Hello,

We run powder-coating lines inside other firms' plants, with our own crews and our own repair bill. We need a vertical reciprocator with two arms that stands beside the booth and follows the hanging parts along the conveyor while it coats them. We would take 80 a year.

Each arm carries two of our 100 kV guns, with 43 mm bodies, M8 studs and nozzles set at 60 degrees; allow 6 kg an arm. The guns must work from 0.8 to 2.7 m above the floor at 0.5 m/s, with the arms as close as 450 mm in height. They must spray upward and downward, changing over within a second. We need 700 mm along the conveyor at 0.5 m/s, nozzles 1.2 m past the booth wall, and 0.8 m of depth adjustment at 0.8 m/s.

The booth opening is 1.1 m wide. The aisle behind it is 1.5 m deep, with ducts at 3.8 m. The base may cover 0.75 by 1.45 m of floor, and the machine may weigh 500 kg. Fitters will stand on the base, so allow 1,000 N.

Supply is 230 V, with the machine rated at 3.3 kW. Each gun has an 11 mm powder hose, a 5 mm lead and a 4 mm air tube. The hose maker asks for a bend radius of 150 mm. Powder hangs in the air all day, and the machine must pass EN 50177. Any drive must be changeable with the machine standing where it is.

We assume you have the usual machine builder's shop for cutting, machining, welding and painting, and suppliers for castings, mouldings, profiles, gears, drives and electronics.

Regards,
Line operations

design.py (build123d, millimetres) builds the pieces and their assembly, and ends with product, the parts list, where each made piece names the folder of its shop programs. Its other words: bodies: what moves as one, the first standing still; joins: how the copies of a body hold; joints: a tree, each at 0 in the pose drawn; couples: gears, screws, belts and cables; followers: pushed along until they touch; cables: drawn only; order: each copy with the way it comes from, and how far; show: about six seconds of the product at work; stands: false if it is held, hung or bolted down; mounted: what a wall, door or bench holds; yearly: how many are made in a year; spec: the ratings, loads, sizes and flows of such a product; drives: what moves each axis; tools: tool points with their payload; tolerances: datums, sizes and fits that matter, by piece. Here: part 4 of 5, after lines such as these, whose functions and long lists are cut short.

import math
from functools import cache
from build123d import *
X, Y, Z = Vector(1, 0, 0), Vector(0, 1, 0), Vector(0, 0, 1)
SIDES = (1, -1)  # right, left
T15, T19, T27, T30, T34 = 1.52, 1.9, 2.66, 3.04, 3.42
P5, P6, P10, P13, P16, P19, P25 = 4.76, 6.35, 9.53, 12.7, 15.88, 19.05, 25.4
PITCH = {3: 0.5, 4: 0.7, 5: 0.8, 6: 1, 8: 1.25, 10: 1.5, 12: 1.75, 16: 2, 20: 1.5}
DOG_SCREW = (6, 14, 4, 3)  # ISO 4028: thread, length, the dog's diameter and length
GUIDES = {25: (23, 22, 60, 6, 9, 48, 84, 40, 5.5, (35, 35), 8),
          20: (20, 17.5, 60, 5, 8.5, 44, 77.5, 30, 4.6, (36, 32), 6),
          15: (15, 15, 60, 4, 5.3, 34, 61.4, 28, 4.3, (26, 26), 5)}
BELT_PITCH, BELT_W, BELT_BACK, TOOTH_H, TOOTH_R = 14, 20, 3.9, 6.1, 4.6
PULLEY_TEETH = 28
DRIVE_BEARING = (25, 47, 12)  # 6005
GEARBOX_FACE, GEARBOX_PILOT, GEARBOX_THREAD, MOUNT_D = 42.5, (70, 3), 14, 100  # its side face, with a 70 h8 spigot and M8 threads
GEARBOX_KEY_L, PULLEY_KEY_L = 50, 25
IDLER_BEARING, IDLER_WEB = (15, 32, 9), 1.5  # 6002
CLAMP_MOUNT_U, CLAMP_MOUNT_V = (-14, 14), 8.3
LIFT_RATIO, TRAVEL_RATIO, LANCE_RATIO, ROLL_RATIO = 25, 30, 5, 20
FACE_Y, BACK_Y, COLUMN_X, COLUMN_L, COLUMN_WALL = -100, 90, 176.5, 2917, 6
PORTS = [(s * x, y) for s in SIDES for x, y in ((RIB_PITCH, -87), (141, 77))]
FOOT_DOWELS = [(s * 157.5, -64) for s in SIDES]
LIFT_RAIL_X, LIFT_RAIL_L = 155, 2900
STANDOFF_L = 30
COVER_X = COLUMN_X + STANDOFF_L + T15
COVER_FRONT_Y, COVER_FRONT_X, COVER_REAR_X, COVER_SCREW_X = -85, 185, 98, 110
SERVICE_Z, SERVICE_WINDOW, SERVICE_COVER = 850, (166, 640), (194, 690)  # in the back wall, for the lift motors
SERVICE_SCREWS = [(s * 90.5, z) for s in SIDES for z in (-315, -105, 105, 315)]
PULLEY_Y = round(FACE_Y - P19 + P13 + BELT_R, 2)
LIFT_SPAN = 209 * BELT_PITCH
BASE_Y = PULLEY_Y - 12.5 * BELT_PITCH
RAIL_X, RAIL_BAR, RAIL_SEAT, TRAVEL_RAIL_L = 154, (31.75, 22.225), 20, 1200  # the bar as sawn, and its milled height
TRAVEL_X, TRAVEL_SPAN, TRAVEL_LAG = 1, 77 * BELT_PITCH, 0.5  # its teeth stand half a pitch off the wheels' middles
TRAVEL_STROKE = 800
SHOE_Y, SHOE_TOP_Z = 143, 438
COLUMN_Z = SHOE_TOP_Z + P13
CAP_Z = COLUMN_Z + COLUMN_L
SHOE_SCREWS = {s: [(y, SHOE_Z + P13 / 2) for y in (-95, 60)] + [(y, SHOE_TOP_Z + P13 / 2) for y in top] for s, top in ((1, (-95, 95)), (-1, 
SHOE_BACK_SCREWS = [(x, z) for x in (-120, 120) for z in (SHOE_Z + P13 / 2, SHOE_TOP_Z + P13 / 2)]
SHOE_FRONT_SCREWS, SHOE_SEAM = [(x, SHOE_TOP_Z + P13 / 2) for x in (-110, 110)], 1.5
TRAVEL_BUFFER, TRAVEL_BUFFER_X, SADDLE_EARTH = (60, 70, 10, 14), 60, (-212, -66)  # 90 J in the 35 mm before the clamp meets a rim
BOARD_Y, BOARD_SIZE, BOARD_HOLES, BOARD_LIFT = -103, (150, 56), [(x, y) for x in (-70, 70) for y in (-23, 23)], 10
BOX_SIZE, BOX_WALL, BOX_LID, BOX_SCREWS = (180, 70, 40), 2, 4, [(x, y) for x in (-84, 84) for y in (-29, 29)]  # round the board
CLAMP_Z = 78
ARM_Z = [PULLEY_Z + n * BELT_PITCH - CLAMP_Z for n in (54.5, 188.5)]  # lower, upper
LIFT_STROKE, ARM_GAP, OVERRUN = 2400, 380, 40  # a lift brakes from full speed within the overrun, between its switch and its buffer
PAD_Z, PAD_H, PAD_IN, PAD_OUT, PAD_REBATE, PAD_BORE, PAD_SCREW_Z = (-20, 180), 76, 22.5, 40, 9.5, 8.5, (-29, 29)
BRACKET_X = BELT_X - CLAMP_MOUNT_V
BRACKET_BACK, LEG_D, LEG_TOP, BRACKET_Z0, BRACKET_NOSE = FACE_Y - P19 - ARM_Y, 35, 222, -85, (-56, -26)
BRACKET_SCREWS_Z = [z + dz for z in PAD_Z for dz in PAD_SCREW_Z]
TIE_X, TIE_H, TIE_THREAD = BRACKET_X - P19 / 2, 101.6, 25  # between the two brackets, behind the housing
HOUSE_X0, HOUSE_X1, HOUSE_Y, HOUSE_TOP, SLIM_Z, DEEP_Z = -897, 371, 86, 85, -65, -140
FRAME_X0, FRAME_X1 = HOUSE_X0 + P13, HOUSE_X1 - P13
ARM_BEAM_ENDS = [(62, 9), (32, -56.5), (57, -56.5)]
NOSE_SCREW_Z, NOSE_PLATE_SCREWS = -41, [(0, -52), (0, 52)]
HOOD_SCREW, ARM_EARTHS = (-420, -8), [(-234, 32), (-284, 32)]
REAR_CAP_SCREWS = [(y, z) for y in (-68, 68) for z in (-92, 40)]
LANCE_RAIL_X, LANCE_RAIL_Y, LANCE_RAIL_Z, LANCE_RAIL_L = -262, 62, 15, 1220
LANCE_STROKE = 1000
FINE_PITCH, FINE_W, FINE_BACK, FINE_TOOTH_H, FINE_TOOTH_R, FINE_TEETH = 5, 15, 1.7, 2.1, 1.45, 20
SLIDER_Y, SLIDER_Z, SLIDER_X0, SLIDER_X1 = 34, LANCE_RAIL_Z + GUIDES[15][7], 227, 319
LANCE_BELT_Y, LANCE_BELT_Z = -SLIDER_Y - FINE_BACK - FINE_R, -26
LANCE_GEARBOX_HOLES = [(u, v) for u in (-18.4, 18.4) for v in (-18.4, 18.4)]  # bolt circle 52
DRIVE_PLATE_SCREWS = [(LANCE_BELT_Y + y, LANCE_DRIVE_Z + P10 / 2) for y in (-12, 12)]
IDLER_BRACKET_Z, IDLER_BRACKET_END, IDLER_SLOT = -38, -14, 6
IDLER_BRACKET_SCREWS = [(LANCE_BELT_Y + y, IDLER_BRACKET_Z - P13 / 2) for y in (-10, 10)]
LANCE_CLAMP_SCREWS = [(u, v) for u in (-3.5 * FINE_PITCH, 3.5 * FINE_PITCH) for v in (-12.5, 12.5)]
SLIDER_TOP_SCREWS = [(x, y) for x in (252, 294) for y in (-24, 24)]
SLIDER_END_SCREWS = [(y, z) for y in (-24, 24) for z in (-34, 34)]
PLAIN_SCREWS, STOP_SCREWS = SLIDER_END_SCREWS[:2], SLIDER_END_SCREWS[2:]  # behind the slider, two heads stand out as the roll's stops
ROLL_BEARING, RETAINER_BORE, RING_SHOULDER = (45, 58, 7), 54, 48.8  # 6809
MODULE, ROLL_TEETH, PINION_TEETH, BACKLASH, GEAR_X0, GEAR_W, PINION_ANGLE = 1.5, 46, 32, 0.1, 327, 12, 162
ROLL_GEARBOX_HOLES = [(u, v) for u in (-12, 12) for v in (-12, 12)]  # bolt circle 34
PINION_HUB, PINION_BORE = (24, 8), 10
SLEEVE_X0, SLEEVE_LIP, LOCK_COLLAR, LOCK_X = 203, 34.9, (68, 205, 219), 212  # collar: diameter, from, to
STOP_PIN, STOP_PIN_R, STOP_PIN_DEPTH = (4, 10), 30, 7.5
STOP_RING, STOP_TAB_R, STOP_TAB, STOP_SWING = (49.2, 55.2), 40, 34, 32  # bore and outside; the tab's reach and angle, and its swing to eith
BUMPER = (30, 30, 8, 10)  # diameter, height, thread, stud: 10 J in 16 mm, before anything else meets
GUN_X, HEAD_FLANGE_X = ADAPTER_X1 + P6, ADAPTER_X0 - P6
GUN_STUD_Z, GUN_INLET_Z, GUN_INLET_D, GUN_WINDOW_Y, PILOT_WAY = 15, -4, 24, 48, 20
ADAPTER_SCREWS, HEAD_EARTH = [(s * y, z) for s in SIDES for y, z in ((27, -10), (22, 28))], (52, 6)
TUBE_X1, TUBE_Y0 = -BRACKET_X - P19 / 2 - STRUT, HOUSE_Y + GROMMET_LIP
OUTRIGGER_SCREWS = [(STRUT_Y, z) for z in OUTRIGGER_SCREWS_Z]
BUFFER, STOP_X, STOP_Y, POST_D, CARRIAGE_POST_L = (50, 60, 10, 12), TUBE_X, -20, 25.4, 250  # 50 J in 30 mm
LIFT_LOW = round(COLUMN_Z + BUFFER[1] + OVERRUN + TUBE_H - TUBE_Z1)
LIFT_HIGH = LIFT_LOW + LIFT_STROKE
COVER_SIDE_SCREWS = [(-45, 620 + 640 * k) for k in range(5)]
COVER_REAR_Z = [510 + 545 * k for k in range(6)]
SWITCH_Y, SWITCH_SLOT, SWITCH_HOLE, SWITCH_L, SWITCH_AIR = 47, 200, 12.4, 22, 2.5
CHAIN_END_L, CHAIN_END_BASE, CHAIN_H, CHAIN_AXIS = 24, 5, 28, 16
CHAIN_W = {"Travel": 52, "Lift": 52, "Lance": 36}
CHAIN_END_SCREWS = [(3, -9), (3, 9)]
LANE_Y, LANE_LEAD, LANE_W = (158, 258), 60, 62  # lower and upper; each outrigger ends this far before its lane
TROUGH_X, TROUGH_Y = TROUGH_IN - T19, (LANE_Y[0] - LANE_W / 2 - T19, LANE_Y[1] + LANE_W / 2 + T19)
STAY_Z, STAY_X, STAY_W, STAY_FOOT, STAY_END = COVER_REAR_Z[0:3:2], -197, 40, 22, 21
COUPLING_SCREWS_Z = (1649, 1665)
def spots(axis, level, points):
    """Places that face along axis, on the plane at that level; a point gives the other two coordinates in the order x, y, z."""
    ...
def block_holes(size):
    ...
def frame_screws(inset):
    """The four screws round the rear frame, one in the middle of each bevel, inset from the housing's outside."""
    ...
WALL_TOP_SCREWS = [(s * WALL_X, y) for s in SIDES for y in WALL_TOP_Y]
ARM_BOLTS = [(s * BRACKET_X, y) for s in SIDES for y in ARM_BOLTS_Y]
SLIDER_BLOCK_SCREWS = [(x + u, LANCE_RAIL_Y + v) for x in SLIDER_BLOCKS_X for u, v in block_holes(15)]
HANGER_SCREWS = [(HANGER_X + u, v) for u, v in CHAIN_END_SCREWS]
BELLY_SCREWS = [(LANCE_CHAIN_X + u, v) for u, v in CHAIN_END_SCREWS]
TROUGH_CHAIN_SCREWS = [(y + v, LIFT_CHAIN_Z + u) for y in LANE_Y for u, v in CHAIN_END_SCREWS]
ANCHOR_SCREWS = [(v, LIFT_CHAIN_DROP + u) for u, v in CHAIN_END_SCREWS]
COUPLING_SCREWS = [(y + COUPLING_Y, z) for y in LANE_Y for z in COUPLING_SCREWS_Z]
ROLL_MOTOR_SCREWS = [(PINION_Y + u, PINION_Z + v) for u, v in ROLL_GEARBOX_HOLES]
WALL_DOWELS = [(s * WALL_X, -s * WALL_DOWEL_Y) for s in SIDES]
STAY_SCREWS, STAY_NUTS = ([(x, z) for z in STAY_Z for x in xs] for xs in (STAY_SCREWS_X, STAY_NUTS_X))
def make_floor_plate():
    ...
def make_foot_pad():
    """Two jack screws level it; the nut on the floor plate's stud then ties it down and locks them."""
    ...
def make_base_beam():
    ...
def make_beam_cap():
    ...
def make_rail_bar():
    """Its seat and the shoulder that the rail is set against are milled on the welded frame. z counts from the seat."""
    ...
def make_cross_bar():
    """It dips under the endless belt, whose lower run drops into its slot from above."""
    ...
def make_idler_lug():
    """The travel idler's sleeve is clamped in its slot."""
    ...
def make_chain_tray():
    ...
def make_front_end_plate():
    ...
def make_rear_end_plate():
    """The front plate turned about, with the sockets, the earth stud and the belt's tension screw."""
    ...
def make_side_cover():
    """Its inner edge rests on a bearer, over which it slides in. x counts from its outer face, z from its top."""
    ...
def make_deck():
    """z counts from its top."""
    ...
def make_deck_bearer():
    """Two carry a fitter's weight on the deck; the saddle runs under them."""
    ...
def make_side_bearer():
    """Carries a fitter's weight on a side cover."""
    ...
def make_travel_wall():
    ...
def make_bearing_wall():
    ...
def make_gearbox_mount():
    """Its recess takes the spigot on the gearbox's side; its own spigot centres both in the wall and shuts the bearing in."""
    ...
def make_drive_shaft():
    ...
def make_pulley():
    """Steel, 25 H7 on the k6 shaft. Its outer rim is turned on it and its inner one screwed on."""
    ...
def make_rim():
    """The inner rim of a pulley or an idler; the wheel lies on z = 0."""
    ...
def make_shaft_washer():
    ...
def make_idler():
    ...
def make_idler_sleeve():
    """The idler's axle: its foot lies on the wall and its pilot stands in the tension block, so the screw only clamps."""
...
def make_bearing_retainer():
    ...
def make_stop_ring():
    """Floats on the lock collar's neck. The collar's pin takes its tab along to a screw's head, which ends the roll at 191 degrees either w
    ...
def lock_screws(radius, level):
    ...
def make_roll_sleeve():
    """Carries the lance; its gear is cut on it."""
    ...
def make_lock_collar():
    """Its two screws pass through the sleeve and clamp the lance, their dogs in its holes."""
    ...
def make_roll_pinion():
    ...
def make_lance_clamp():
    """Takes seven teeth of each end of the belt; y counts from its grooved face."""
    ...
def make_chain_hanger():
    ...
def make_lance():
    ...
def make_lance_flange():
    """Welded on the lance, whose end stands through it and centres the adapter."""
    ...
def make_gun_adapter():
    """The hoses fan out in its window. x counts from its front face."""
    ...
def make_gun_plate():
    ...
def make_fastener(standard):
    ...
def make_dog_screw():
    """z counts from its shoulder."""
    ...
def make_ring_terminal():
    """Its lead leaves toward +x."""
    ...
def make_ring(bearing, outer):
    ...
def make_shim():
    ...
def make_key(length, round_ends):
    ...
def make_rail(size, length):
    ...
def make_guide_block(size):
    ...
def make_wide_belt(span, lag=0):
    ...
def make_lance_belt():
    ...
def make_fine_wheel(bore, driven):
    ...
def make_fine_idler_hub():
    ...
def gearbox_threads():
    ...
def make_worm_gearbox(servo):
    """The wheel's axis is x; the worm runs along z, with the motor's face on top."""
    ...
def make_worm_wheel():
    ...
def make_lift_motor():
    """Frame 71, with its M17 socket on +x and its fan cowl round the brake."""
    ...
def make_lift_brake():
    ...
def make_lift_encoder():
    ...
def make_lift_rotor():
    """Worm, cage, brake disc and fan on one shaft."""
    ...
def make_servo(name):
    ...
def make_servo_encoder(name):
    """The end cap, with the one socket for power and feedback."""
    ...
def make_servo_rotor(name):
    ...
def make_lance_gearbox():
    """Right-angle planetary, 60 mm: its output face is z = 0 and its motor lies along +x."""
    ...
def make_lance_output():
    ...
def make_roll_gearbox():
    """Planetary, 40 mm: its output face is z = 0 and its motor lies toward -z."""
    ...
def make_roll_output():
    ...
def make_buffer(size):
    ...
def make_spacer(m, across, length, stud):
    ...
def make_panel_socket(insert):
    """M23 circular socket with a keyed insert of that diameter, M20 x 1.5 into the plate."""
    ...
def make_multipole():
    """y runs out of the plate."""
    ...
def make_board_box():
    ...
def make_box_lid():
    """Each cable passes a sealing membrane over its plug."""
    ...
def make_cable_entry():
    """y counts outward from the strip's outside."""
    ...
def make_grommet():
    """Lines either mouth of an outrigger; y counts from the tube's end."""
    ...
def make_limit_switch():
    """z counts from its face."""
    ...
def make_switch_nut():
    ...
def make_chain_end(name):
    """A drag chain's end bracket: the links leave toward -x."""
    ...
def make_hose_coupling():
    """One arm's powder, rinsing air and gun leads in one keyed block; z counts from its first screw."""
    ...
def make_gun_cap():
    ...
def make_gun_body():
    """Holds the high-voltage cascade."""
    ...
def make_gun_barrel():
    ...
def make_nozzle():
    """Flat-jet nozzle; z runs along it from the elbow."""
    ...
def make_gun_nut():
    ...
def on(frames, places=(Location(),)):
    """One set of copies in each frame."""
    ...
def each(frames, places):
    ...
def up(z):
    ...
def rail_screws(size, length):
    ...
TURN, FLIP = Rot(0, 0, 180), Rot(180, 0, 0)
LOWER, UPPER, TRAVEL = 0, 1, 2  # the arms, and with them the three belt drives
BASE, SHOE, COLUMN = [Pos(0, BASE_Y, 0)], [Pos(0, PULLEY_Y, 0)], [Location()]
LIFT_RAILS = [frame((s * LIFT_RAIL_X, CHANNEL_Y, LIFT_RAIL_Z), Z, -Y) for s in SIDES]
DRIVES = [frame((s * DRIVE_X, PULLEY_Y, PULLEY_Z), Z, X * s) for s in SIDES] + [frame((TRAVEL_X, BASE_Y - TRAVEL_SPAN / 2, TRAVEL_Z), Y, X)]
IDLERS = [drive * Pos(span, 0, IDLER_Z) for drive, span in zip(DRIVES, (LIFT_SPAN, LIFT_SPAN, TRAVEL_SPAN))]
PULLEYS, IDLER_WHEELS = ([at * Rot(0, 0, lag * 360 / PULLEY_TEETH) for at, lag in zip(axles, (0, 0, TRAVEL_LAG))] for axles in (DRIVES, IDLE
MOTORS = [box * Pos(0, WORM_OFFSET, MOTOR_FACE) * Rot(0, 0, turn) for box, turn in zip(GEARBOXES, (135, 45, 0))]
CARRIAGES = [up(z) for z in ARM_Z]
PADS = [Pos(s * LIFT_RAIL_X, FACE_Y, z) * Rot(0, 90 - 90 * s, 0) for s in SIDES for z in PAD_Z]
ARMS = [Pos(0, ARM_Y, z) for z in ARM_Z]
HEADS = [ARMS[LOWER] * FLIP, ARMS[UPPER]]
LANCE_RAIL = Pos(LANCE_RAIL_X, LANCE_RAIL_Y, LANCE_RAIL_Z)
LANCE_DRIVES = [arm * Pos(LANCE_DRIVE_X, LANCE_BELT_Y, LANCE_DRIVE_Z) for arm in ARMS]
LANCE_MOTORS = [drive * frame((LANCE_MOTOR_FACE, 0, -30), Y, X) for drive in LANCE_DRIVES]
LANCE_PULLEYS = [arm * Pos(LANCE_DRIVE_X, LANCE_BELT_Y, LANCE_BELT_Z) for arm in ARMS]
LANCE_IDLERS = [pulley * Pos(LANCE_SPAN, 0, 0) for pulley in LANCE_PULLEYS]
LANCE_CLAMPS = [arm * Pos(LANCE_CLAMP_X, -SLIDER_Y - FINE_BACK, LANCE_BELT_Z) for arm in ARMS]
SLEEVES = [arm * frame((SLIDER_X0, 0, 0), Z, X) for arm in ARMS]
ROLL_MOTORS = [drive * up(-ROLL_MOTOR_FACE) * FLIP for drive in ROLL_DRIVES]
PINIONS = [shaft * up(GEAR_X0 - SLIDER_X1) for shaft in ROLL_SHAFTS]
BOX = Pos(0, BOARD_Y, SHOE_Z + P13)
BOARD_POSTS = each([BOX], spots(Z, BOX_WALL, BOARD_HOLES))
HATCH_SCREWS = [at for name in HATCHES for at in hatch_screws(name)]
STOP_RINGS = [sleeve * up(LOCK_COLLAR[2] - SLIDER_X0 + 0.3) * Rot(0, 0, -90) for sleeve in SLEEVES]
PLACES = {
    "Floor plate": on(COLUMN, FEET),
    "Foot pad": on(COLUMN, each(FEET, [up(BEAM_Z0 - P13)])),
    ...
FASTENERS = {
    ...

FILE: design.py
    "Wall top screw": ("ISO10642 M10x30", on(SHOE, spots(Z, COLUMN_Z, WALL_TOP_SCREWS))),
    "Wall dowel": ("ISO2338 6x20", on(SHOE, spots(Z, SHOE_TOP_Z - 10, WALL_DOWELS))),
    "Board screw": ("ISO7380 M3x6", on(SHOE, each(BOARD_POSTS, [up(BOARD_LIFT + 1.6)]))),
    "Lid screw": ("ISO7380 M3x10", on(SHOE, each([BOX], spots(Z, BOX_SIZE[2] + BOX_LID, BOX_SCREWS)))),
    "Shoe screw": ("ISO7380 M4x10", on(SHOE, [at for s in SIDES for at in spots(X * s, s * COVER_X, SHOE_SCREWS[s])] + spots(Y, SHOE_Y, SHOE_BACK_SCREWS)
                                       + spots(-Y, -SHOE_Y, SHOE_FRONT_SCREWS))),
    "Column dowel": ("ISO2338 6x20", on(COLUMN, spots(Z, SHOE_TOP_Z, FOOT_DOWELS))),
    "Column screw": ("ISO7380 M10x40", on(COLUMN, spots(-Z, SHOE_TOP_Z, PORTS))),
    "Cap screw": ("ISO10642 M10x35", on(COLUMN, spots(Z, CAP_Z + P13, PORTS))),
    "Post screw": ("ISO10642 M10x30", on(COLUMN, spots(Z, CAP_Z + P13, [(STOP_X, STOP_Y)]))),
    "Cap plug": ("ISO4026 M16x16", on(COLUMN, [up(CAP_Z + P13)])),
    "Lift rail screw": ("ISO4762 M5x20", on(COLUMN, each(LIFT_RAILS, rail_screws(20, LIFT_RAIL_L)))),
    "Cover screw": ("ISO7380 M5x10", on(COLUMN, [at for s in SIDES for at in spots(X * s, s * COVER_X, COVER_SIDE_SCREWS)])),
    "Cover rear screw": ("ISO7380 M5x10", on(COLUMN, spots(Y, BACK_Y + T15, [(s * COVER_SCREW_X, z) for s in SIDES for z in COVER_REAR_Z if s > 0 or z not in STAY_Z]))),
    "Stay screw": ("ISO7380 M5x30", on(COLUMN, spots(Y, BACK_Y + T15 + STAY_FOOT, STAY_SCREWS))),
    "Stay end screw": ("ISO7380 M4x25", on(COLUMN, spots(Y, TROUGH_Y[1] + STAY_END, STAY_NUTS))),
    "Trough nut": ("CLINCH M4", on(COLUMN, spots(-Y, TROUGH_Y[1] - T19, STAY_NUTS))),
    "Service screw": ("ISO7380 M5x8", on(COLUMN, spots(Y, BACK_Y + T15, [(x, SERVICE_Z + z) for x, z in SERVICE_SCREWS]))),
    "Trough screw": ("ISO7380 M4x6", on(COLUMN, spots(-X, TROUGH_X, TROUGH_CHAIN_SCREWS))),
    "Coupling screw": ("ISO7380 M4x12", on(COLUMN, spots(-X, TROUGH_X - T34, COUPLING_SCREWS))),
    "Pad screw": ("ISO4762 M5x16", on(CARRIAGES, each(PADS, spots(-Y, PAD_BORE - P19, [(v, u) for u, v in block_holes(20)])))),
    "Bracket screw": ("ISO7380 M6x45", [on([arm], spots(-Y, BRACKET_BACK - LEG_D, [(t * BRACKET_X, z) for t in SIDES for z in BRACKET_SCREWS_Z]
                                                         + [(s * BRACKET_X, CLAMP_Z + u) for u in CLAMP_MOUNT_U]))[0] for arm, s in zip(ARMS, SIDES)]),
    "Arm bolt": ("ISO4762 M8x35", on(ARMS, spots(-Z, BRACKET_Z0, ARM_BOLTS))),
    "Outrigger screw": ("ISO4762 M10x65", on(ARMS, spots(-X, TUBE_X1, OUTRIGGER_SCREWS))),
    "Carriage screw": ("ISO4762 M10x40", on(ARMS, spots(X, TIE_X + P19, OUTRIGGER_SCREWS))),
    "Anchor screw": ("ISO7380 M4x8", [spots(X, TUBE_X1 + T30, [(y + u, z + v) for u, v in ANCHOR_SCREWS]) for y, z in zip(LANE_Y, ARM_Z)]),
    "Lance rail screw": ("ISO4762 M4x20", on(ARMS, each([LANCE_RAIL], rail_screws(15, LANCE_RAIL_L)))),
    "Rear frame screw": ("ISO10642 M5x25", on(ARMS, spots(-X, HOUSE_X0, ARM_BEAM_ENDS))),
    "Drive plate screw": ("ISO10642 M5x20", on(ARMS, spots(-X, HOUSE_X0, DRIVE_PLATE_SCREWS))),
    "Lance gearbox screw": ("ISO10642 M5x16", on(LANCE_DRIVES, spots(Z, P10, LANCE_GEARBOX_HOLES))),
    "Lance pulley screw": ("ISO4026 M4x6", on(LANCE_PULLEYS, lock_screws(7 + 6, 14)[1:])),
    "Nose frame screw": ("ISO10642 M5x25", on(ARMS, spots(X, HOUSE_X1, ARM_BEAM_ENDS))),
    "Idler bracket screw": ("ISO10642 M5x20", on(ARMS, spots(X, HOUSE_X1, IDLER_BRACKET_SCREWS))),
    "Lance idler screw": ("ISO7380 M6x45", on(LANCE_IDLERS, [up(10)])),
    "Lance idler nut": ("ISO7040 M6", on(LANCE_IDLERS, [up(IDLER_BRACKET_Z - P13 - LANCE_BELT_Z) * FLIP])),
    "Lance tension screw": ("ISO4026 M4x12", on(LANCE_IDLERS, spots(-X, -3 - 12, [(0, IDLER_BRACKET_Z - P13 / 2 - LANCE_BELT_Z)]))),
    "Lance clamp screw": ("ISO4762 M4x14", on(LANCE_CLAMPS, spots(-Y, -P6, LANCE_CLAMP_SCREWS))),
    "Belly screw": ("ISO7380 M4x6", on(ARMS, spots(-Z, DEEP_Z, BELLY_SCREWS))),
    "Pan screw": ("ISO7380 M4x10", on(ARMS, frame_screws(0)[2:])),
    "Nose plate screw": ("ISO10642 M4x12", on(ARMS, spots(X, HOUSE_X1 + P5, NOSE_PLATE_SCREWS))),
    "Hood screw": ("ISO7380 M4x10", on(ARMS, frame_screws(0)[:2] + spots(Y, HOUSE_Y, [HOOD_SCREW])
                                       + [at for s in SIDES for at in spots(Y * s, s * HOUSE_Y, [(FRAME_X1 + P13 / 2, NOSE_SCREW_Z)])])),
    "Rear cap screw": ("ISO7380 M5x30", on(ARMS, spots(-X, HOUSE_X0 - P19, REAR_CAP_SCREWS))),
    "Hatch nut": ("CLINCH M3", on(ARMS, spots(Y, T19 - HOUSE_Y, HATCH_SCREWS))),
    "Hatch screw": ("ISO7380 M3x5", on(ARMS, spots(-Y, -HOUSE_Y - T19, HATCH_SCREWS))),
    "Slider screw": ("ISO4762 M4x14", on(ARMS, spots(Z, SLIDER_Z + P10, SLIDER_BLOCK_SCREWS))),
    "Slider top screw": ("ISO4762 M5x20", on(ARMS, spots(Z, SLIDER_Z + P10, SLIDER_TOP_SCREWS))),
    "Hanger screw": ("ISO4762 M4x45", on(ARMS, spots(Z, SLIDER_Z + P10, HANGER_SCREWS))),
    "Retainer screw": ("ISO10642 M5x16", on(ARMS, spots(-X, SLIDER_X0 - P5, PLAIN_SCREWS) + spots(X, SLIDER_X1 + P6, SLIDER_END_SCREWS))),
    "Stop screw": ("ISO4762 M5x16", on(ARMS, spots(-X, SLIDER_X0 - P5, STOP_SCREWS))),

    "Stop pin": ("ISO2338 {}x{}".format(*STOP_PIN), on(SLEEVES, [Pos(0, STOP_PIN_R, LOCK_COLLAR[2] - SLIDER_X0 - STOP_PIN_DEPTH)])),
    "Adapter screw": ("ISO4762 M5x20", on(HEADS, spots(-X, HEAD_FLANGE_X, ADAPTER_SCREWS))),
    "Roll gearbox screw": ("ISO10642 M3x12", on(ARMS, spots(X, SLIDER_X1 + P6, ROLL_MOTOR_SCREWS))),
    "Pinion screw": ("ISO4026 M4x6", on(PINIONS, lock_screws(PINION_BORE / 2 + 6, GEAR_W + PINION_HUB[1] / 2)[1:])),
}
PLACES.update({name: sets for name, (_, sets) in FASTENERS.items()})


def copies(name, piece=None):
    piece = piece or make_fastener(FASTENERS[name][0])
    return [at * piece for places in PLACES[name] for at in places]


if __name__ == "__main__":
    assembly = Compound(children=[
        *copies("Floor plate", make_floor_plate()),  # Floor plate
        *copies("Foot pad", make_foot_pad()),  # Foot pad
        *copies("Base beam", make_base_beam()),  # Base beam
        *copies("Beam cap", make_beam_cap()),  # Beam cap
        *copies("Rail bar", make_rail_bar()),  # Rail bar
        *copies("Cross bar", make_cross_bar()),  # Cross bar
        *copies("Idler lug", make_idler_lug()),  # Idler lug
        *copies("Chain tray", make_chain_tray()),  # Chain tray
        *copies("Front end plate", make_front_end_plate()),  # Front end plate
        *copies("Rear end plate", make_rear_end_plate()),  # Rear end plate
        *copies("Side cover", make_side_cover()),  # Side cover
        *copies("Deck", make_deck()),  # Deck
        *copies("Deck bearer", make_deck_bearer()),  # Deck bearer
        *copies("Side bearer", make_side_bearer()),  # Side bearer
        *copies("Ring terminal", make_ring_terminal()),  # Ring terminal
        *copies("Travel socket", make_panel_socket(20)),  # Travel socket
        *copies("Control socket", make_panel_socket(17)),  # Control socket
        *copies("Multipole socket", make_multipole()),  # Multipole socket
        *copies("Travel rail", make_rail(25, TRAVEL_RAIL_L)),  # Travel rail
        *copies("Travel block", make_guide_block(25)),  # Travel block
        *copies("Travel chain end", make_chain_end("Travel")),  # Travel chain end
        *copies("Travel wall", make_travel_wall()),  # Travel wall
        *copies("Travel gearbox", make_worm_gearbox(servo=True)),  # Travel gearbox
        *copies("Travel worm wheel", make_worm_wheel()),  # Travel worm wheel
        *copies("Travel servo", make_servo("Travel")),  # Travel servo
        *copies("Travel encoder", make_servo_encoder("Travel")),  # Travel encoder
        *copies("Travel rotor", make_servo_rotor("Travel")),  # Travel rotor
        *copies("Travel belt", make_wide_belt(TRAVEL_SPAN, TRAVEL_LAG)),  # Travel belt
        *copies("Bearing wall", make_bearing_wall()),  # Bearing wall
        *copies("Lift gearbox", make_worm_gearbox(servo=False)),  # Lift gearbox
        *copies("Lift worm wheel", make_worm_wheel()),  # Lift worm wheel
        *copies("Lift motor", make_lift_motor()),  # Lift motor
        *copies("Lift brake", make_lift_brake()),  # Lift brake
        *copies("Lift encoder", make_lift_encoder()),  # Lift encoder
        *copies("Lift rotor", make_lift_rotor()),  # Lift rotor
        *copies("Lift belt", make_wide_belt(LIFT_SPAN)),  # Lift belt
        *copies("Gearbox mount", make_gearbox_mount()),  # Gearbox mount
        *copies("Drive shaft", make_drive_shaft()),  # Drive shaft
        *copies("Pulley", make_pulley()),  # Pulley
        *copies("Rim", make_rim()),  # Rim
        *copies("Drive bearing inner ring", make_ring(DRIVE_BEARING, outer=False)),  # Drive bearing inner ring
        *copies("Drive bearing outer ring", make_ring(DRIVE_BEARING, outer=True)),  # Drive bearing outer ring
        *copies("Gearbox key", make_key(GEARBOX_KEY_L, round_ends=True)),  # Gearbox key
        *copies("Pulley key", make_key(PULLEY_KEY_L, round_ends=False)),  # Pulley key
        *copies("Shaft washer", make_shaft_washer()),  # Shaft washer
        *copies("Idler", make_idler()),  # Idler
        *copies("Idler sleeve", make_idler_sleeve()),  # Idler sleeve
        *copies("Idler cap", make_idler_cap()),  # Idler cap
        *copies("Idler bearing inner ring", make_ring(IDLER_BEARING, outer=False)),  # Idler bearing inner ring
        *copies("Idler bearing outer ring", make_ring(IDLER_BEARING, outer=True)),  # Idler bearing outer ring
        *copies("Idler shim", make_shim()),  # Idler shim
        *copies("Tension block", make_tension_block()),  # Tension block
        *copies("Clamp base", make_clamp_base()),  # Clamp base
        *copies("Clamp plate", make_clamp_plate()),  # Clamp plate
        *copies("Clamp riser", make_clamp_riser()),  # Clamp riser
        *copies("Saddle", make_saddle()),  # Saddle
        *copies("Right cheek", make_right_cheek()),  # Right cheek
        *copies("Left cheek", make_left_cheek()),  # Left cheek
        *copies("Cable guard", make_cable_guard()),  # Cable guard
        *copies("Shoe floor", make_shoe_floor()),  # Shoe floor
        *copies("Shoe top", make_shoe_top()),  # Shoe top
        *copies("Shoe cover", make_shoe_cover()),  # Shoe cover
        *copies("Shoe back", make_shoe_back()),  # Shoe back
        *copies("Board spacer", make_spacer(3, 5.5, BOARD_LIFT, 8)),  # Board spacer
        *copies("Terminal board", make_terminal_board()),  # Terminal board
        *copies("Board box", make_board_box()),  # Board box
        *copies("Box lid", make_box_lid()),  # Box lid
        *copies("Column", make_column()),  # Column
        *copies("Service cover", make_service_cover()),  # Service cover
        *copies("Top cap", make_top_cap()),  # Top cap
        *copies("Right column cover", make_right_column_cover()),  # Right column cover
        *copies("Left column cover", make_left_column_cover()),  # Left column cover
        *copies("Corner strip", make_corner_strip()),  # Corner strip
        *copies("Cable strip", make_cable_strip()),  # Cable strip
        *copies("Cover spacer", make_spacer(5, 8, STANDOFF_L, 6)),  # Cover spacer
        *copies("Stop post", make_stop_post()),  # Stop post
        *copies("Trough", make_trough()),  # Trough
        *copies("Divider", make_divider()),  # Divider
        *copies("Trough stay", make_trough_stay()),  # Trough stay
        *copies("Hose saddle", make_hose_saddle()),  # Hose saddle
        *copies("Hose coupling", make_hose_coupling()),  # Hose coupling
        *copies("Cable entry", make_cable_entry()),  # Cable entry
        *copies("Limit switch", make_limit_switch()),  # Limit switch
        *copies("Switch nut", make_switch_nut()),  # Switch nut
        *copies("Lift rail", make_rail(20, LIFT_RAIL_L)),  # Lift rail
        *copies("Lift block", make_guide_block(20)),  # Lift block
        *copies("Lift chain end", make_chain_end("Lift")),  # Lift chain end
        *copies("Travel buffer", make_buffer(TRAVEL_BUFFER)),  # Travel buffer
        *copies("Lift buffer", make_buffer(BUFFER)),  # Lift buffer
        *copies("Block pad", make_block_pad()),  # Block pad
        *copies("Carriage bracket", make_carriage_bracket()),  # Carriage bracket
        *copies("Carriage tie", make_carriage_tie()),  # Carriage tie
        *copies("Short outrigger", make_short_outrigger()),  # Short outrigger
        *copies("Long outrigger", make_long_outrigger()),  # Long outrigger
        *copies("Outrigger strut", make_outrigger_strut()),  # Outrigger strut
        *copies("Chain anchor", make_chain_anchor()),  # Chain anchor
        *copies("Grommet", make_grommet()),  # Grommet
        *copies("Carriage post", make_carriage_post()),  # Carriage post
        *copies("Switch vane", make_switch_vane()),  # Switch vane
        *copies("Switch tab", make_switch_tab()),  # Switch tab
        *copies("Arm beam", make_arm_beam()),  # Arm beam
        *copies("Hood", make_hood()),  # Hood
        *copies("Arm floor", make_arm_floor()),  # Arm floor
        *copies("Belly", make_belly()),  # Belly
        *copies("Large hatch", make_large_hatch()),  # Large hatch
        *copies("Small hatch", make_small_hatch()),  # Small hatch
        *copies("Front hatch", make_front_hatch()),  # Front hatch
        *copies("Rear frame", make_rear_frame()),  # Rear frame
        *copies("Rear cap", make_rear_cap()),  # Rear cap
        *copies("Nose frame", make_nose_frame()),  # Nose frame
        *copies("Nose plate", make_nose_plate()),  # Nose plate
        *copies("Wiper", make_wiper()),  # Wiper
        *copies("Bumper", make_buffer(BUMPER)),  # Bumper
        *copies("Lance rail", make_rail(15, LANCE_RAIL_L)),  # Lance rail
        *copies("Lance block", make_guide_block(15)),  # Lance block
        *copies("Lance drive plate", make_lance_drive_plate()),  # Lance drive plate
        *copies("Lance gearbox", make_lance_gearbox()),  # Lance gearbox
        *copies("Lance gearbox shaft", make_lance_output()),  # Lance gearbox shaft
        *copies("Lance servo", make_servo("Lance")),  # Lance servo
        *copies("Lance encoder", make_servo_encoder("Lance")),  # Lance encoder
        *copies("Lance rotor", make_servo_rotor("Lance")),  # Lance rotor
        *copies("Lance pulley", make_fine_wheel(14.02, driven=True)),  # Lance pulley
        *copies("Lance belt", make_lance_belt()),  # Lance belt
        *copies("Lance idler", make_fine_wheel(12.1, driven=False)),  # Lance idler
        *copies("Lance idler hub", make_fine_idler_hub()),  # Lance idler hub
        *copies("Lance idler bracket", make_lance_idler_bracket()),  # Lance idler bracket
        *copies("Lance clamp", make_lance_clamp()),  # Lance clamp
        *copies("Belly chain end", make_chain_end("Lance")),  # Belly chain end
        *copies("Slider chain end", make_chain_end("Lance")),  # Slider chain end
        *copies("Chain hanger", make_chain_hanger()),  # Chain hanger
        *copies("Slider plate", make_slider_plate()),  # Slider plate
        *copies("Slider block", make_slider_block()),  # Slider block
        *copies("Bearing retainer", make_bearing_retainer()),  # Bearing retainer
        *copies("Roll motor plate", make_roll_motor_plate()),  # Roll motor plate
        *copies("Bearing spacer", make_bearing_spacer()),  # Bearing spacer
        *copies("Roll bearing inner ring", make_ring(ROLL_BEARING, outer=False)),  # Roll bearing inner ring
        *copies("Roll bearing outer ring", make_ring(ROLL_BEARING, outer=True)),  # Roll bearing outer ring
        *copies("Roll sleeve", make_roll_sleeve()),  # Roll sleeve
        *copies("Lock collar", make_lock_collar()),  # Lock collar
        *copies("Stop ring", make_stop_ring()),  # Stop ring
        *copies("Roll gearbox", make_roll_gearbox()),  # Roll gearbox
        *copies("Roll gearbox shaft", make_roll_output()),  # Roll gearbox shaft
        *copies("Roll servo", make_servo("Roll")),  # Roll servo
        *copies("Roll encoder", make_servo_encoder("Roll")),  # Roll encoder
        *copies("Roll rotor", make_servo_rotor("Roll")),  # Roll rotor
        *copies("Roll pinion", make_roll_pinion()),  # Roll pinion
        *copies("Lance", make_lance()),  # Lance
        *copies("Lock screw", make_dog_screw()),  # Lock screw
        *copies("Lance flange", make_lance_flange()),  # Lance flange
        *copies("Gun adapter", make_gun_adapter()),  # Gun adapter
        *copies("Gun plate", make_gun_plate()),  # Gun plate
        *copies("Gun cap", make_gun_cap()),  # Gun cap
        *copies("Gun body", make_gun_body()),  # Gun body
        *copies("Gun barrel", make_gun_barrel()),  # Gun barrel
        *copies("Gun nozzle", make_nozzle()),  # Gun nozzle
        *copies("Gun nut", make_gun_nut()),  # Gun nut
        *copies("Jack screw"),  # Jack screw
        *copies("Tie stud"),  # Tie stud
        *copies("Tie nut"),  # Tie nut
        *copies("Travel rail screw"),  # Travel rail screw
        *copies("Travel wall screw"),  # Travel wall screw
        *copies("Tray screw"),  # Tray screw
        *copies("End bolt"),  # End bolt
        *copies("End screw"),  # End screw
        *copies("Bearer screw"),  # Bearer screw
        *copies("Side bearer screw"),  # Side bearer screw
        *copies("Deck nut"),  # Deck nut
        *copies("Side nut"),  # Side nut
        *copies("Earth screw"),  # Earth screw
        *copies("Earth stud"),  # Earth stud
        *copies("Multipole screw"),  # Multipole screw
        *copies("Earth nut"),  # Earth nut
        *copies("Flange screw"),  # Flange screw
        *copies("Shaft screw"),  # Shaft screw
        *copies("Rim screw"),  # Rim screw
        *copies("Idler screw"),  # Idler screw
        *copies("Tension screw"),  # Tension screw
        *copies("Clamp screw"),  # Clamp screw
        *copies("Riser screw"),  # Riser screw
        *copies("Saddle screw"),  # Saddle screw
        *copies("Ear screw"),  # Ear screw
        *copies("Guard screw"),  # Guard screw
        *copies("Cheek foot screw"),  # Cheek foot screw
        *copies("Cheek top screw"),  # Cheek top screw
        *copies("Wall foot screw"),  # Wall foot screw
        *copies("Wall top screw"),  # Wall top screw
        *copies("Wall dowel"),  # Wall dowel
        *copies("Board screw"),  # Board screw
        *copies("Lid screw"),  # Lid screw
        *copies("Shoe screw"),  # Shoe screw
        *copies("Column dowel"),  # Column dowel
        *copies("Column screw"),  # Column screw
        *copies("Cap screw"),  # Cap screw
        *copies("Post screw"),  # Post screw
        *copies("Cap plug"),  # Cap plug
        *copies("Lift rail screw"),  # Lift rail screw
        *copies("Cover screw"),  # Cover screw
        *copies("Cover rear screw"),  # Cover rear screw
        *copies("Stay screw"),  # Stay screw
        *copies("Stay end screw"),  # Stay end screw
        *copies("Trough nut"),  # Trough nut
        *copies("Service screw"),  # Service screw
        *copies("Trough screw"),  # Trough screw
        *copies("Coupling screw"),  # Coupling screw
        *copies("Pad screw"),  # Pad screw
        *copies("Bracket screw"),  # Bracket screw
        *copies("Arm bolt"),  # Arm bolt
        *copies("Outrigger screw"),  # Outrigger screw
        *copies("Carriage screw"),  # Carriage screw
        *copies("Anchor screw"),  # Anchor screw
        *copies("Lance rail screw"),  # Lance rail screw
        *copies("Rear frame screw"),  # Rear frame screw
        *copies("Drive plate screw"),  # Drive plate screw
        *copies("Lance gearbox screw"),  # Lance gearbox screw
        *copies("Lance pulley screw"),  # Lance pulley screw
        *copies("Nose frame screw"),  # Nose frame screw
        *copies("Idler bracket screw"),  # Idler bracket screw
        *copies("Lance idler screw"),  # Lance idler screw
        *copies("Lance idler nut"),  # Lance idler nut
        *copies("Lance tension screw"),  # Lance tension screw
        *copies("Lance clamp screw"),  # Lance clamp screw
        *copies("Belly screw"),  # Belly screw
        *copies("Pan screw"),  # Pan screw
        *copies("Nose plate screw"),  # Nose plate screw
        *copies("Hood screw"),  # Hood screw
        *copies("Rear cap screw"),  # Rear cap screw
        *copies("Hatch nut"),  # Hatch nut
        *copies("Hatch screw"),  # Hatch screw
        *copies("Slider screw"),  # Slider screw
        *copies("Slider top screw"),  # Slider top screw
        *copies("Hanger screw"),  # Hanger screw
        *copies("Retainer screw"),  # Retainer screw
        *copies("Stop screw"),  # Stop screw
        *copies("Stop pin"),  # Stop pin
        *copies("Adapter screw"),  # Adapter screw
        *copies("Roll gearbox screw"),  # Roll gearbox screw
        *copies("Pinion screw"),  # Pinion screw
    ])


# ---------------------------------------------------------------- Product


def of(names, *sets):
    """The copies of the pieces named (comma between them), in the sets given or in all."""
    found = []
    for name in names.split(", "):
        counts = [len(places) for places in PLACES[name]]
        found += [f"{name}-{sum(counts[:k]) + n + 1}" for k in sets or range(len(counts)) for n in range(counts[k])]
    return found


def one(name, k=0):
    return of(name, k)[0]


def point(where, x=0, y=0, z=0):
    return [round(c, 3) for c in (where * Pos(x, y, z)).position]


def outward(where):
    return tuple(round(c, 4) + 0.0 for c in Plane(where).z_dir)


def thread(d, places, length, male=False, pitch=None):
    return [{"male": male, "d": d, "pitch": pitch or PITCH[d], "from": point(at), "to": point(at, z=-length)} for at in places]


STEEL, SHEET_STEEL, PLATE, SHEET, EXTRUDED = "mild steel S235", "steel DC01", "aluminium 6061-T6", "aluminium 5052-H32", "aluminium 6063-T6"
YELLOW, GREY, BLACK, ZINC, BRIGHT = "#efc52e paint", "#b4b5b3 paint", "#2e2e2f paint", "zinc steel", "aluminium"
MADE = {
    (STEEL, BLACK): "Floor plate, Foot pad, Base beam, Beam cap, Rail bar, Cross bar, Idler lug, Chain tray, Deck bearer, Side bearer",
    (PLATE, GREY): "Carriage bracket, Carriage tie, Block pad, Clamp base, Stop post, Trough stay",
    (PLATE, YELLOW): "Rear cap",
    (STEEL, YELLOW): "Side cover",
    (SHEET_STEEL, GREY): "Shoe cover, Shoe back, Right column cover, Left column cover, Corner strip, Cable strip, Service cover, Trough, Divider, Hose saddle, Cable guard",
    (SHEET_STEEL, ZINC): "Rim, Stop ring",
    (STEEL, ZINC): "Clamp plate",
    (SHEET, BRIGHT): "Deck",
    (SHEET, GREY): "Belly",
    (SHEET, YELLOW): "Hood, Arm floor, Nose plate, Large hatch, Small hatch, Front hatch",
    (EXTRUDED, GREY): "Column",
    (EXTRUDED, BRIGHT): "Arm beam",
    (PLATE, "#8c8c8a anodised aluminium"): "Idler",
    (PLATE, BRIGHT): "Travel wall, Bearing wall, Gearbox mount, Clamp riser, Rear frame, Nose frame, "
                     "Lance drive plate, Lance idler bracket, Lance clamp, Chain hanger, Slider plate, Slider block, Bearing retainer, Roll motor plate, Bearing spacer, "
                     "Lock collar, Gun adapter, Gun plate",
    (STEEL, GREY): "Front end plate, Rear end plate, Saddle, Right cheek, Left cheek, Shoe floor, Top cap, "
                   "Short outrigger, Long outrigger, Outrigger strut, Chain anchor, Carriage post, Switch vane, Switch tab",
    ("structural steel S355", GREY): "Shoe top",
    (STEEL, "blackened steel"): "Shaft washer, Idler cap, Tension block",
    ("steel C45", "blackened steel"): "Drive shaft, Pulley, Idler sleeve, Roll sleeve, Roll pinion",
    ("stainless steel 304", "polished stainless steel"): "Lance, Lance flange",
    ("felt", "grey felt"): "Wiper",
    ("FR4", "green"): "Terminal board",
}

LIFT_UNIT = "brake gearmotor: AC motor 230 V 0.75 kW at 87 Hz, thermal protector, 10 N m brake 24 V, optical multiturn absolute encoder (SSI), worm gearbox size 50, 25:1"
TRAVEL_UNIT = "servo gearmotor: 230 V 750 W, thermal protector, absolute encoder, worm gearbox size 50, 30:1"
LANCE_UNIT = "servo gearmotor: 230 V 400 W, thermal protector, absolute encoder, right-angle planetary gearbox 60, 5:1"
ROLL_UNIT = "servo gearmotor: 230 V 100 W, thermal protector, absolute encoder, planetary gearbox 40, 20:1"
GUN_UNIT = "automatic corona powder gun 100 kV with 60 degree flat-jet nozzle"
WIDE_BELT = "endless timing belt HTD 14M, {} teeth, polyurethane with endless wound steel cords, 20 wide"
BOARD_BOX = "enclosure IP65 180 x 70 x 44, clear lid with gasket and membrane cable entries"


def bought(name, material, finish, grams, threads=()):
    return {"bought": name, "material": material, "finish": finish, "grams": grams, **({"threads": threads} if threads else {})}


def guide(name, size, length, kg_per_metre, block_grams):
    m, top, depth = GUIDES[size][3], GUIDES[size][7], GUIDES[size][10]
    return {f"{name} rail": bought(f"profile rail size {size}, {length} long, hardened and ground", "bearing steel 100Cr6", "steel", round(kg_per_metre * length)),
            f"{name} block": bought(f"sealed ball guide block size {size}", "bearing steel 100Cr6", "steel", block_grams, thread(m, spots(Z, top, block_holes(size)), depth))}


def chain_end(name, grams):
    return bought(f"drag chain end bracket, {CHAIN_W[name]} wide, with M4 brass bushes", "PA6-GF30", "black plastic", grams, thread(4, spots(-Z, 0, CHAIN_END_SCREWS), CHAIN_END_BASE))


def buffer(size, grams):
    return bought("rubber buffer {} x {}, steel faced, with M{} stud".format(*size), "rubber NR", "black rubber", grams, thread(size[2], [up(0)], size[3], True))


def dog_screw():
    m, length, _, dog = DOG_SCREW
    return bought(f"set screw with dog point ISO 4028 M{m} x {length}", "alloy steel 42CrMo4", "blackened steel", 2, thread(m, [up(length - dog)], length - dog, True))


def spacer(m, length, stud, grams):
    return bought(f"hexagon spacer M{m} x {length}, male and female", STEEL, ZINC, grams, thread(m, [up(0)], stud, True) + thread(m, [up(length)], min(10, length - 2)))


SCREW_FINISH = {"Jack screw": "blackened steel", "Tie stud": "blackened steel", "Tie nut": "blackened steel", "Nose plate screw": YELLOW}
BOUGHT = {
    **{name: {"bought": standard, "finish": SCREW_FINISH.get(name, ZINC)} for name, (standard, _) in FASTENERS.items()},
    **guide("Travel", 25, TRAVEL_RAIL_L, 3.2, 510), **guide("Lift", 20, LIFT_RAIL_L, 2.2, 300), **guide("Lance", 15, LANCE_RAIL_L, 1.45, 180),
    **{f"{name} bearing {ring} ring": {"bought": f"BEARING {number}"} for name, number in (("Drive", 6005), ("Idler", 6002)) for ring in ("inner", "outer")},
    **{f"Roll bearing {ring} ring": bought("sealed ball bearing 6809", "bearing steel 100Cr6", "steel", 20) for ring in ("inner", "outer")},
    **{f"{name} {piece}": bought(unit, material, finish, grams, threads) for name, unit in (("Lift", LIFT_UNIT), ("Travel", TRAVEL_UNIT))
       for piece, material, finish, grams, threads in (("gearbox", "aluminium A380", "#4a6a9a paint", 1900, thread(8, gearbox_threads(), GEARBOX_THREAD)),
                                                       ("worm wheel", "phosphor bronze", "bronze", 1000, ()))},
    "Lift motor": bought(LIFT_UNIT, "aluminium A380", "#4a6a9a paint", 4800),
    "Lift brake": bought(LIFT_UNIT, STEEL, "blackened steel", 1500),
    "Lift encoder": bought(LIFT_UNIT, "aluminium A380", BLACK, 250),
    "Lift rotor": bought(LIFT_UNIT, "steel C45", "steel", 2600),
    **{f"{name} {piece}": bought(unit, material, finish, round(share * grams)) for name, unit, grams in (("Travel", TRAVEL_UNIT, 3000), ("Lance", LANCE_UNIT, 1300), ("Roll", ROLL_UNIT, 500))
       for piece, material, finish, share in (("servo", "aluminium A380", BLACK, 0.62), ("encoder", "PA6-GF30", "black plastic", 0.08), ("rotor", "steel C45", "steel", 0.3))},
    "Lance gearbox": bought(LANCE_UNIT, "aluminium A380", BRIGHT, 1400, thread(5, spots(Z, 0, LANCE_GEARBOX_HOLES), 10)),
    "Lance gearbox shaft": bought(LANCE_UNIT, "steel C45", "steel", 260),
    "Roll gearbox": bought(ROLL_UNIT, "steel C45", "blackened steel", 380, thread(3, spots(Z, 0, ROLL_GEARBOX_HOLES), 8)),
    "Roll gearbox shaft": bought(ROLL_UNIT, "steel C45", "steel", 90),
    "Travel belt": bought(WIDE_BELT.format(2 * TRAVEL_SPAN // BELT_PITCH + PULLEY_TEETH), "TPU", "#c9c9c6 plastic", 560),
    "Lift belt": bought(WIDE_BELT.format(2 * LIFT_SPAN // BELT_PITCH + PULLEY_TEETH), "TPU", "#c9c9c6 plastic", 1380),
    "Lance belt": bought("open timing belt HTD 5M-15, polyurethane with steel cords", "TPU", "white plastic", 150),
    "Lance pulley": bought("timing pulley HTD 5M, 20 teeth, bore 14 with keyway", PLATE, BRIGHT, 35, thread(4, lock_screws(12.5, 14)[1:], 5.5)),
    "Lance idler": bought("toothed idler HTD 5M, 20 teeth, with two flanges and ball bearings", PLATE, BRIGHT, 30),
    "Lance idler hub": bought("toothed idler HTD 5M, 20 teeth, with two flanges and ball bearings", "steel C45", "steel", 16),
    "Gearbox key": bought("parallel key DIN 6885 A 8 x 7 x 50", "steel C45", "steel", 21),
    "Pulley key": bought("parallel key DIN 6885 B 8 x 7 x 25", "steel C45", "steel", 11),
    "Idler shim": bought("shim ring DIN 988 15 x 21 x 1.5", STEEL, "steel", 2),
    "Travel chain end": chain_end("Travel", 16), "Lift chain end": chain_end("Lift", 16), "Belly chain end": chain_end("Lance", 10), "Slider chain end": chain_end("Lance", 10),
    "Lock screw": dog_screw(),
    "Ring terminal": bought("crimp ring terminal M6 for 4 mm2", "copper", "tin", 2),
    "Travel buffer": buffer(TRAVEL_BUFFER, 330), "Lift buffer": buffer(BUFFER, 200), "Bumper": buffer(BUMPER, 45),
    "Board spacer": spacer(3, BOARD_LIFT, 8, 2), "Cover spacer": spacer(5, STANDOFF_L, 6, 12),
    "Board box": bought(BOARD_BOX, "PC", "grey plastic", 85, thread(3, spots(Z, BOX_SIZE[2], BOX_SCREWS), 9)),
    "Box lid": bought(BOARD_BOX, "PC", "clear", 55),
    "Travel socket": bought("keyed circular panel socket M23, power insert 4 + 4 poles, 630 V 20 A, IP67", "brass C360", "nickel", 60, thread(20, [up(0)], P10, True)),
    "Control socket": bought("keyed circular panel socket M23, signal insert 17 poles, 125 V 7 A, IP67; it takes no power plug", "brass C360", "nickel", 60, thread(20, [up(0)], P10, True)),
    "Multipole socket": bought("keyed rectangular panel socket, size 24 B, six modules of 8 poles, 400 V 16 A, IP65", "aluminium A380", "#8a8f94 paint", 380),
    "Cable entry": bought("split rubber cable grommet for a 44 x 24 opening", "rubber EPDM", "black rubber", 6),
    "Grommet": bought("rubber grommet for 63.5 x 31.75 tube", "rubber EPDM", "black rubber", 4),
    "Limit switch": bought("inductive proximity switch M12 x 22, 24 V PNP normally closed, 4 mm range", "brass C360", "nickel", 20, thread(12, [up(0)], SWITCH_L, True, 1)),
    "Switch nut": bought("lock nut M12 x 1", "brass C360", "nickel", 4, thread(12, [up(4)], 4, pitch=1)),
    "Hose coupling": bought("multi-coupling for two powder hoses 11 x 7.5, two air tubes 4 x 2.7 and two gun leads", "acetal (POM)", "black plastic", 30,
                            thread(4, spots(-X, 0, [(0, z - COUPLING_SCREWS_Z[0]) for z in COUPLING_SCREWS_Z]), 7.5)),
    "Gun cap": bought(GUN_UNIT, "acetal (POM)", "#2c2f2d plastic", 110, thread(8, spots(X, HEAD_FLANGE_X - GUN_X + 3, [(0, GUN_STUD_Z)]), 13, True)),
    "Gun body": bought(GUN_UNIT, "acetal (POM)", "#99d138 plastic", 330),
    "Gun barrel": bought(GUN_UNIT, "acetal (POM)", "#2c2f2d plastic", 130),
    "Gun nozzle": bought(GUN_UNIT, "PTFE", "white plastic", 70),
    "Gun nut": bought("steel hexagon nut M8 in a plastic jacket, tightened by spanner to 10 N m", STEEL, "#99d138 plastic", 8, thread(8, [up(11)], 11)),
}

ARM_NAMES = ("lower", "upper")
DRIVE_NAMES = ("lower lift", "upper lift", "travel")
DRIVE_KINDS = (("Lift", LOWER), ("Lift", UPPER), ("Travel", 0))
WIDE_TURN, FINE_TURN = PULLEY_TEETH * BELT_PITCH, FINE_TEETH * FINE_PITCH  # travel for one turn of a pulley
TRAVEL_RANGE = [round(BASE_Y - PULLEY_Y + s * TRAVEL_STROKE / 2) for s in (-1, 1)]
LIFT_RANGES = [[LIFT_LOW - ARM_Z[LOWER], LIFT_HIGH - ARM_GAP - ARM_Z[LOWER]], [LIFT_LOW + ARM_GAP - ARM_Z[UPPER], LIFT_HIGH - ARM_Z[UPPER]]]

bodies = {"base": of("Base beam"),
          "column": of("Travel block, Clamp riser, Riser screw, Saddle, Saddle screw, Ear screw, Travel buffer, Right cheek, Left cheek, Cheek foot screw, Cheek top screw, "
                       "Cable guard, Guard screw, Shoe floor, Shoe top, Shoe cover, Shoe back, Shoe screw, Board spacer, Terminal board, Board screw, Board box, Box lid, Lid screw, "
                       "Bearing wall, Wall foot screw, Wall top screw, Wall dowel, Lift gearbox, Lift motor, Lift brake, Lift encoder, Lift belt, "
                       "Column, Column dowel, Column screw, Top cap, Cap screw, Cap plug, Right column cover, Left column cover, Corner strip, Cable strip, Cable entry, "
                       "Cover spacer, Cover screw, Cover rear screw, Stop post, Post screw, Trough, Divider, Trough nut, Trough screw, Trough stay, Stay screw, Stay end screw, "
                       "Hose saddle, Hose coupling, Coupling screw, Service cover, Service screw, Lift rail, Lift rail screw")
          + of("Gearbox mount, Drive bearing outer ring, Flange screw, Idler sleeve, Idler cap, Idler bearing inner ring, Idler shim, Idler screw, Tension block, Tension screw, "
               "Lift buffer", LOWER, UPPER)
          + of("Clamp base, Clamp plate, Clamp screw, Ring terminal, Earth screw", TRAVEL) + of("Limit switch, Switch nut", 0) + of("Travel chain end", 1) + of("Lift chain end", 2)}
joints, couples, followers, drives, joins = [], [], [], [], []


def joint(name, kind, carrier, body, where, axis, **more):
    joints.append({"name": name, "type": kind, "on": carrier, "moves": body, "at": point(where), "axis": list(axis), **more})


def wheel(name, carrier, pieces, where, axis):
    """A body that turns all round on a hinge of its name."""
    bodies[name] = pieces
    joint(name, "hinge", carrier, name, where, axis)


def couple(follows, drive, between, **more):
    couples.append({"follows": follows, "drive": drive, "between": between, **more})


joint("travel", "slide", "base", "column", PLACES["Travel block"][0][0], Y, range=TRAVEL_RANGE)
for k, arm in enumerate(ARM_NAMES):
    other = 1 - k
    bodies[f"{arm} arm"] = of("Lift block, Block pad, Pad screw, Carriage bracket, Bracket screw, Carriage tie, Carriage screw, "
                              "Clamp base, Clamp plate, Clamp screw, Arm bolt, Outrigger strut, Outrigger screw, "
                              "Grommet, Switch vane, Chain anchor, Anchor screw, Lift chain end, Arm beam, Hood, Arm floor, Belly, Pan screw, Hood screw, Large hatch, Small hatch, Front hatch, Hatch nut, "
                              "Hatch screw, Rear frame, Rear frame screw, Rear cap, Rear cap screw, Nose frame, Nose frame screw, Nose plate, Wiper, "
                              "Bumper, Lance rail, Lance rail screw, Lance drive plate, Drive plate screw, Lance gearbox, Lance gearbox screw, "
                              "Lance servo, Lance encoder, Lance belt, Lance idler hub, Lance idler bracket, Idler bracket screw, Lance idler screw, Lance idler nut, "
                              "Lance tension screw, Nose plate screw, Ring terminal, Earth screw, Belly chain end, Belly screw", k)
    bodies[f"{arm} arm"] += of("Long outrigger") if k else of("Short outrigger, Carriage post, Switch tab") + of("Lift buffer", 2) + of("Limit switch, Switch nut", 1)
    bodies[f"{arm} slider"] = of("Lance block, Slider plate, Slider screw, Slider top screw, Slider block, Bearing spacer, Roll bearing outer ring, Bearing retainer, "
                                 "Roll motor plate, Retainer screw, Stop screw, Roll gearbox, Roll gearbox screw, Roll servo, Roll encoder, Lance clamp, Lance clamp screw, "
                                 "Chain hanger, Hanger screw, Slider chain end", k)
    bodies[f"{arm} head"] = of("Roll sleeve, Roll bearing inner ring, Lock collar, Stop pin, Lock screw, Lance, Lance flange, Gun adapter, Adapter screw, Gun plate, Gun cap, Gun body, Gun barrel, "
                               "Gun nozzle, Gun nut", k) + of("Ring terminal, Earth screw", 3 + k)
    bodies[f"{arm} stop ring"] = of("Stop ring", k)
    # Each lift has its whole range once the other arm has made way; the controller keeps them 380 apart, and the gap switch trips below that
    joint(f"{arm} lift", "slide", "column", f"{arm} arm", PLACES["Lift block"][k][0], Z, range=LIFT_RANGES[k], after={f"{ARM_NAMES[other]} lift": LIFT_RANGES[other][other]})
    joint(f"{arm} lance", "slide", f"{arm} arm", f"{arm} slider", PLACES["Lance block"][k][0], X, range=[-LANCE_STROKE, 0])
    joint(f"{arm} roll", "hinge", f"{arm} slider", f"{arm} head", SLEEVES[k], X, range=[-180, 180])
    joint(f"{arm} stop ring", "hinge", f"{arm} slider", f"{arm} stop ring", STOP_RINGS[k], X, range=[-STOP_SWING, STOP_SWING])
    followers.append({"joint": f"{arm} stop ring", "between": of("Stop ring, Stop pin", k), "pushed": True})
    wheel(f"{arm} lance pulley", f"{arm} arm", of("Lance pulley, Lance pulley screw, Lance gearbox shaft", k), LANCE_PULLEYS[k], Z)
    wheel(f"{arm} lance idler", f"{arm} arm", of("Lance idler", k), LANCE_IDLERS[k], Z)
    wheel(f"{arm} lance rotor", f"{arm} arm", of("Lance rotor", k), LANCE_MOTORS[k], X)
    wheel(f"{arm} roll pinion", f"{arm} slider", of("Roll pinion, Pinion screw, Roll gearbox shaft", k), PINIONS[k], X)
    wheel(f"{arm} roll rotor", f"{arm} slider", of("Roll rotor", k), ROLL_MOTORS[k], X)
    couple(f"{arm} lance pulley", f"{arm} lance", of("Lance pulley, Lance clamp", k), belt=one("Lance belt", k), ratio=-360 / FINE_TURN)
    couple(f"{arm} lance idler", f"{arm} lance pulley", of("Lance idler, Lance pulley", k), belt=one("Lance belt", k))
    couple(f"{arm} lance rotor", f"{arm} lance pulley", of("Lance rotor, Lance gearbox shaft", k), ratio=LANCE_RATIO, unit=True)
    couple(f"{arm} roll pinion", f"{arm} roll", of("Roll pinion, Roll sleeve", k), ratio=-ROLL_TEETH / PINION_TEETH)
    couple(f"{arm} roll rotor", f"{arm} roll pinion", of("Roll rotor, Roll gearbox shaft", k), ratio=ROLL_RATIO, unit=True)
    drives += [{"joint": f"{arm} lift", "by": of("Lift motor, Lift rotor", k), "rated": 860, "peak": 1500, "speed": 640, "brake": True},  # 2.9 N m x 25 x 0.74 on a 62 mm radius
               {"joint": f"{arm} lance", "by": of("Lance servo, Lance rotor", k), "rated": 370, "peak": 550, "speed": 1000},  # 1.27 N m x 5 x 0.93 on a 16 mm radius; the belt sets the peak
               {"joint": f"{arm} roll", "by": of("Roll servo, Roll rotor", k), "rated": 8, "peak": 20, "speed": 600}]  # 0.32 N m x 20 x 46 / 32 x 0.9
drives.append({"joint": "travel", "by": of("Travel servo, Travel rotor"), "rated": 800, "peak": 1600, "speed": 650})  # 2.39 N m x 30 x 0.7 on a 62 mm radius

for k, (name, (kind, n)) in enumerate(zip(DRIVE_NAMES, DRIVE_KINDS)):
    carrier = "base" if k == TRAVEL else "column"
    wheel(f"{name} pulley", carrier, of("Pulley, Drive shaft, Drive bearing inner ring, Gearbox key, Pulley key, Shaft washer, Shaft screw, Rim, Rim screw", k) + of(f"{kind} worm wheel", n), DRIVES[k], X)
    wheel(f"{name} idler", carrier, of("Idler, Idler bearing outer ring", k) + of("Rim, Rim screw", 3 + k), IDLERS[k], X)
    wheel(f"{name} rotor", carrier, of(f"{kind} rotor", n), MOTORS[k], outward(MOTORS[k]))
    couple(f"{name} pulley", name, of("Pulley, Clamp plate", k), belt=one(f"{kind} belt", n), ratio=-360 / WIDE_TURN)
    couple(f"{name} idler", f"{name} pulley", of("Idler, Pulley", k), belt=one(f"{kind} belt", n))
    couple(f"{name} rotor", f"{name} pulley", of(f"{kind} rotor, {kind} worm wheel", n), ratio=TRAVEL_RATIO if k == TRAVEL else LIFT_RATIO, unit=True)
    joins += [[ring, one("Idler", k), "press"] for ring in of("Idler bearing outer ring", k)] + [[hub, one("Drive shaft", k), "press"] for hub in of("Drive bearing inner ring, Pulley", k)]

beams, bars = of("Base beam"), of("Cross bar")
joins += [[piece, beams[n // count], "weld"] for name, count in (("Foot pad", 3), ("Beam cap", 2), ("Rail bar", 1)) for n, piece in enumerate(of(name))]
joins += [[bar, beam, "weld"] for bar in bars for beam in beams] + [[one("Idler lug"), bars[-1], "weld"], [one("Chain tray"), beams[-1], "weld"]]
joins += [[dowel, one("Shoe top"), "press"] for dowel in of("Column dowel")] + [[dowel, wall, "press"] for dowel, wall in zip(of("Wall dowel"), of("Bearing wall"))]
joins += [of("Carriage post, Short outrigger") + ["weld"], of("Switch tab, Carriage post") + ["weld"]]
joins += [[nut, one("Deck"), "press"] for nut in of("Deck nut")] + [[nut, cover, "press"] for n, cover in enumerate(of("Side cover")) for nut in of("Side nut", n)]
joins += [[divider, one("Trough"), "weld"] for divider in of("Divider")] + [[nut, one("Trough"), "press"] for nut in of("Trough nut")] + [of("Cable entry, Cable strip") + ["press"]]
OUTRIGGERS = of("Short outrigger, Long outrigger")
for k in (LOWER, UPPER):
    joins += [of("Belly, Arm floor", k) + ["weld"], of("Lance flange, Lance", k) + ["weld"], of("Stop pin, Lock collar", k) + ["press"]] + [[nut, one("Hood", k), "press"] for nut in of("Hatch nut", k)]
    joins += [[piece, OUTRIGGERS[k], "weld"] for piece in of("Outrigger strut, Chain anchor, Switch vane", k)] + [[grommet, OUTRIGGERS[k], "press"] for grommet in of("Grommet", k)]
    joins += [[ring, one("Roll sleeve", k), "press"] for ring in of("Roll bearing inner ring", k)]


def put(pieces, way=Z, travel=60):
    return [{"put": pieces, "from": list(way), "travel": travel}]


def steer(pieces, *moves):
    return [{"put": pieces, "path": [list(move) for move in moves]}]


def fit(name, *sets, travel=None):
    """Screws and fittings go in along their own axes."""
    ways = {}
    for copy, at in zip(of(name, *sets), [at for k in sets or range(len(PLACES[name])) for at in PLACES[name][k]]):
        ways.setdefault(outward(at), []).append(copy)
    length = FASTENERS[name][0].partition("x")[2] if name in FASTENERS else ""
    return [step for way, pieces in ways.items() for step in put(pieces, way, travel or int(length or 12) + 2)]


def group(name, steps, way, travel):
    return [{"group": name, "steps": steps}] + put([f"@{name}"], way, travel)


def threaded(belt):
    return [{"put": belt, "in_place": "threaded"}]


def gearmotor_steps(k, wall, motor):
    out, (kind, n) = Vector(outward(DRIVES[k])), DRIVE_KINDS[k]
    return (put([wall]) + put(of("Drive bearing inner ring, Drive bearing outer ring", k), -out) + put(of("Drive shaft", k), -out)
            + put(of("Gearbox mount", k), -out, 135) + put(of("Gearbox key", k), Plane(PULLEYS[k]).x_dir, 10)
            + put(of(f"{kind} gearbox, {kind} worm wheel, {kind} encoder, {kind} rotor, {motor}", n), -out, 135)
            + fit("Flange screw", k))
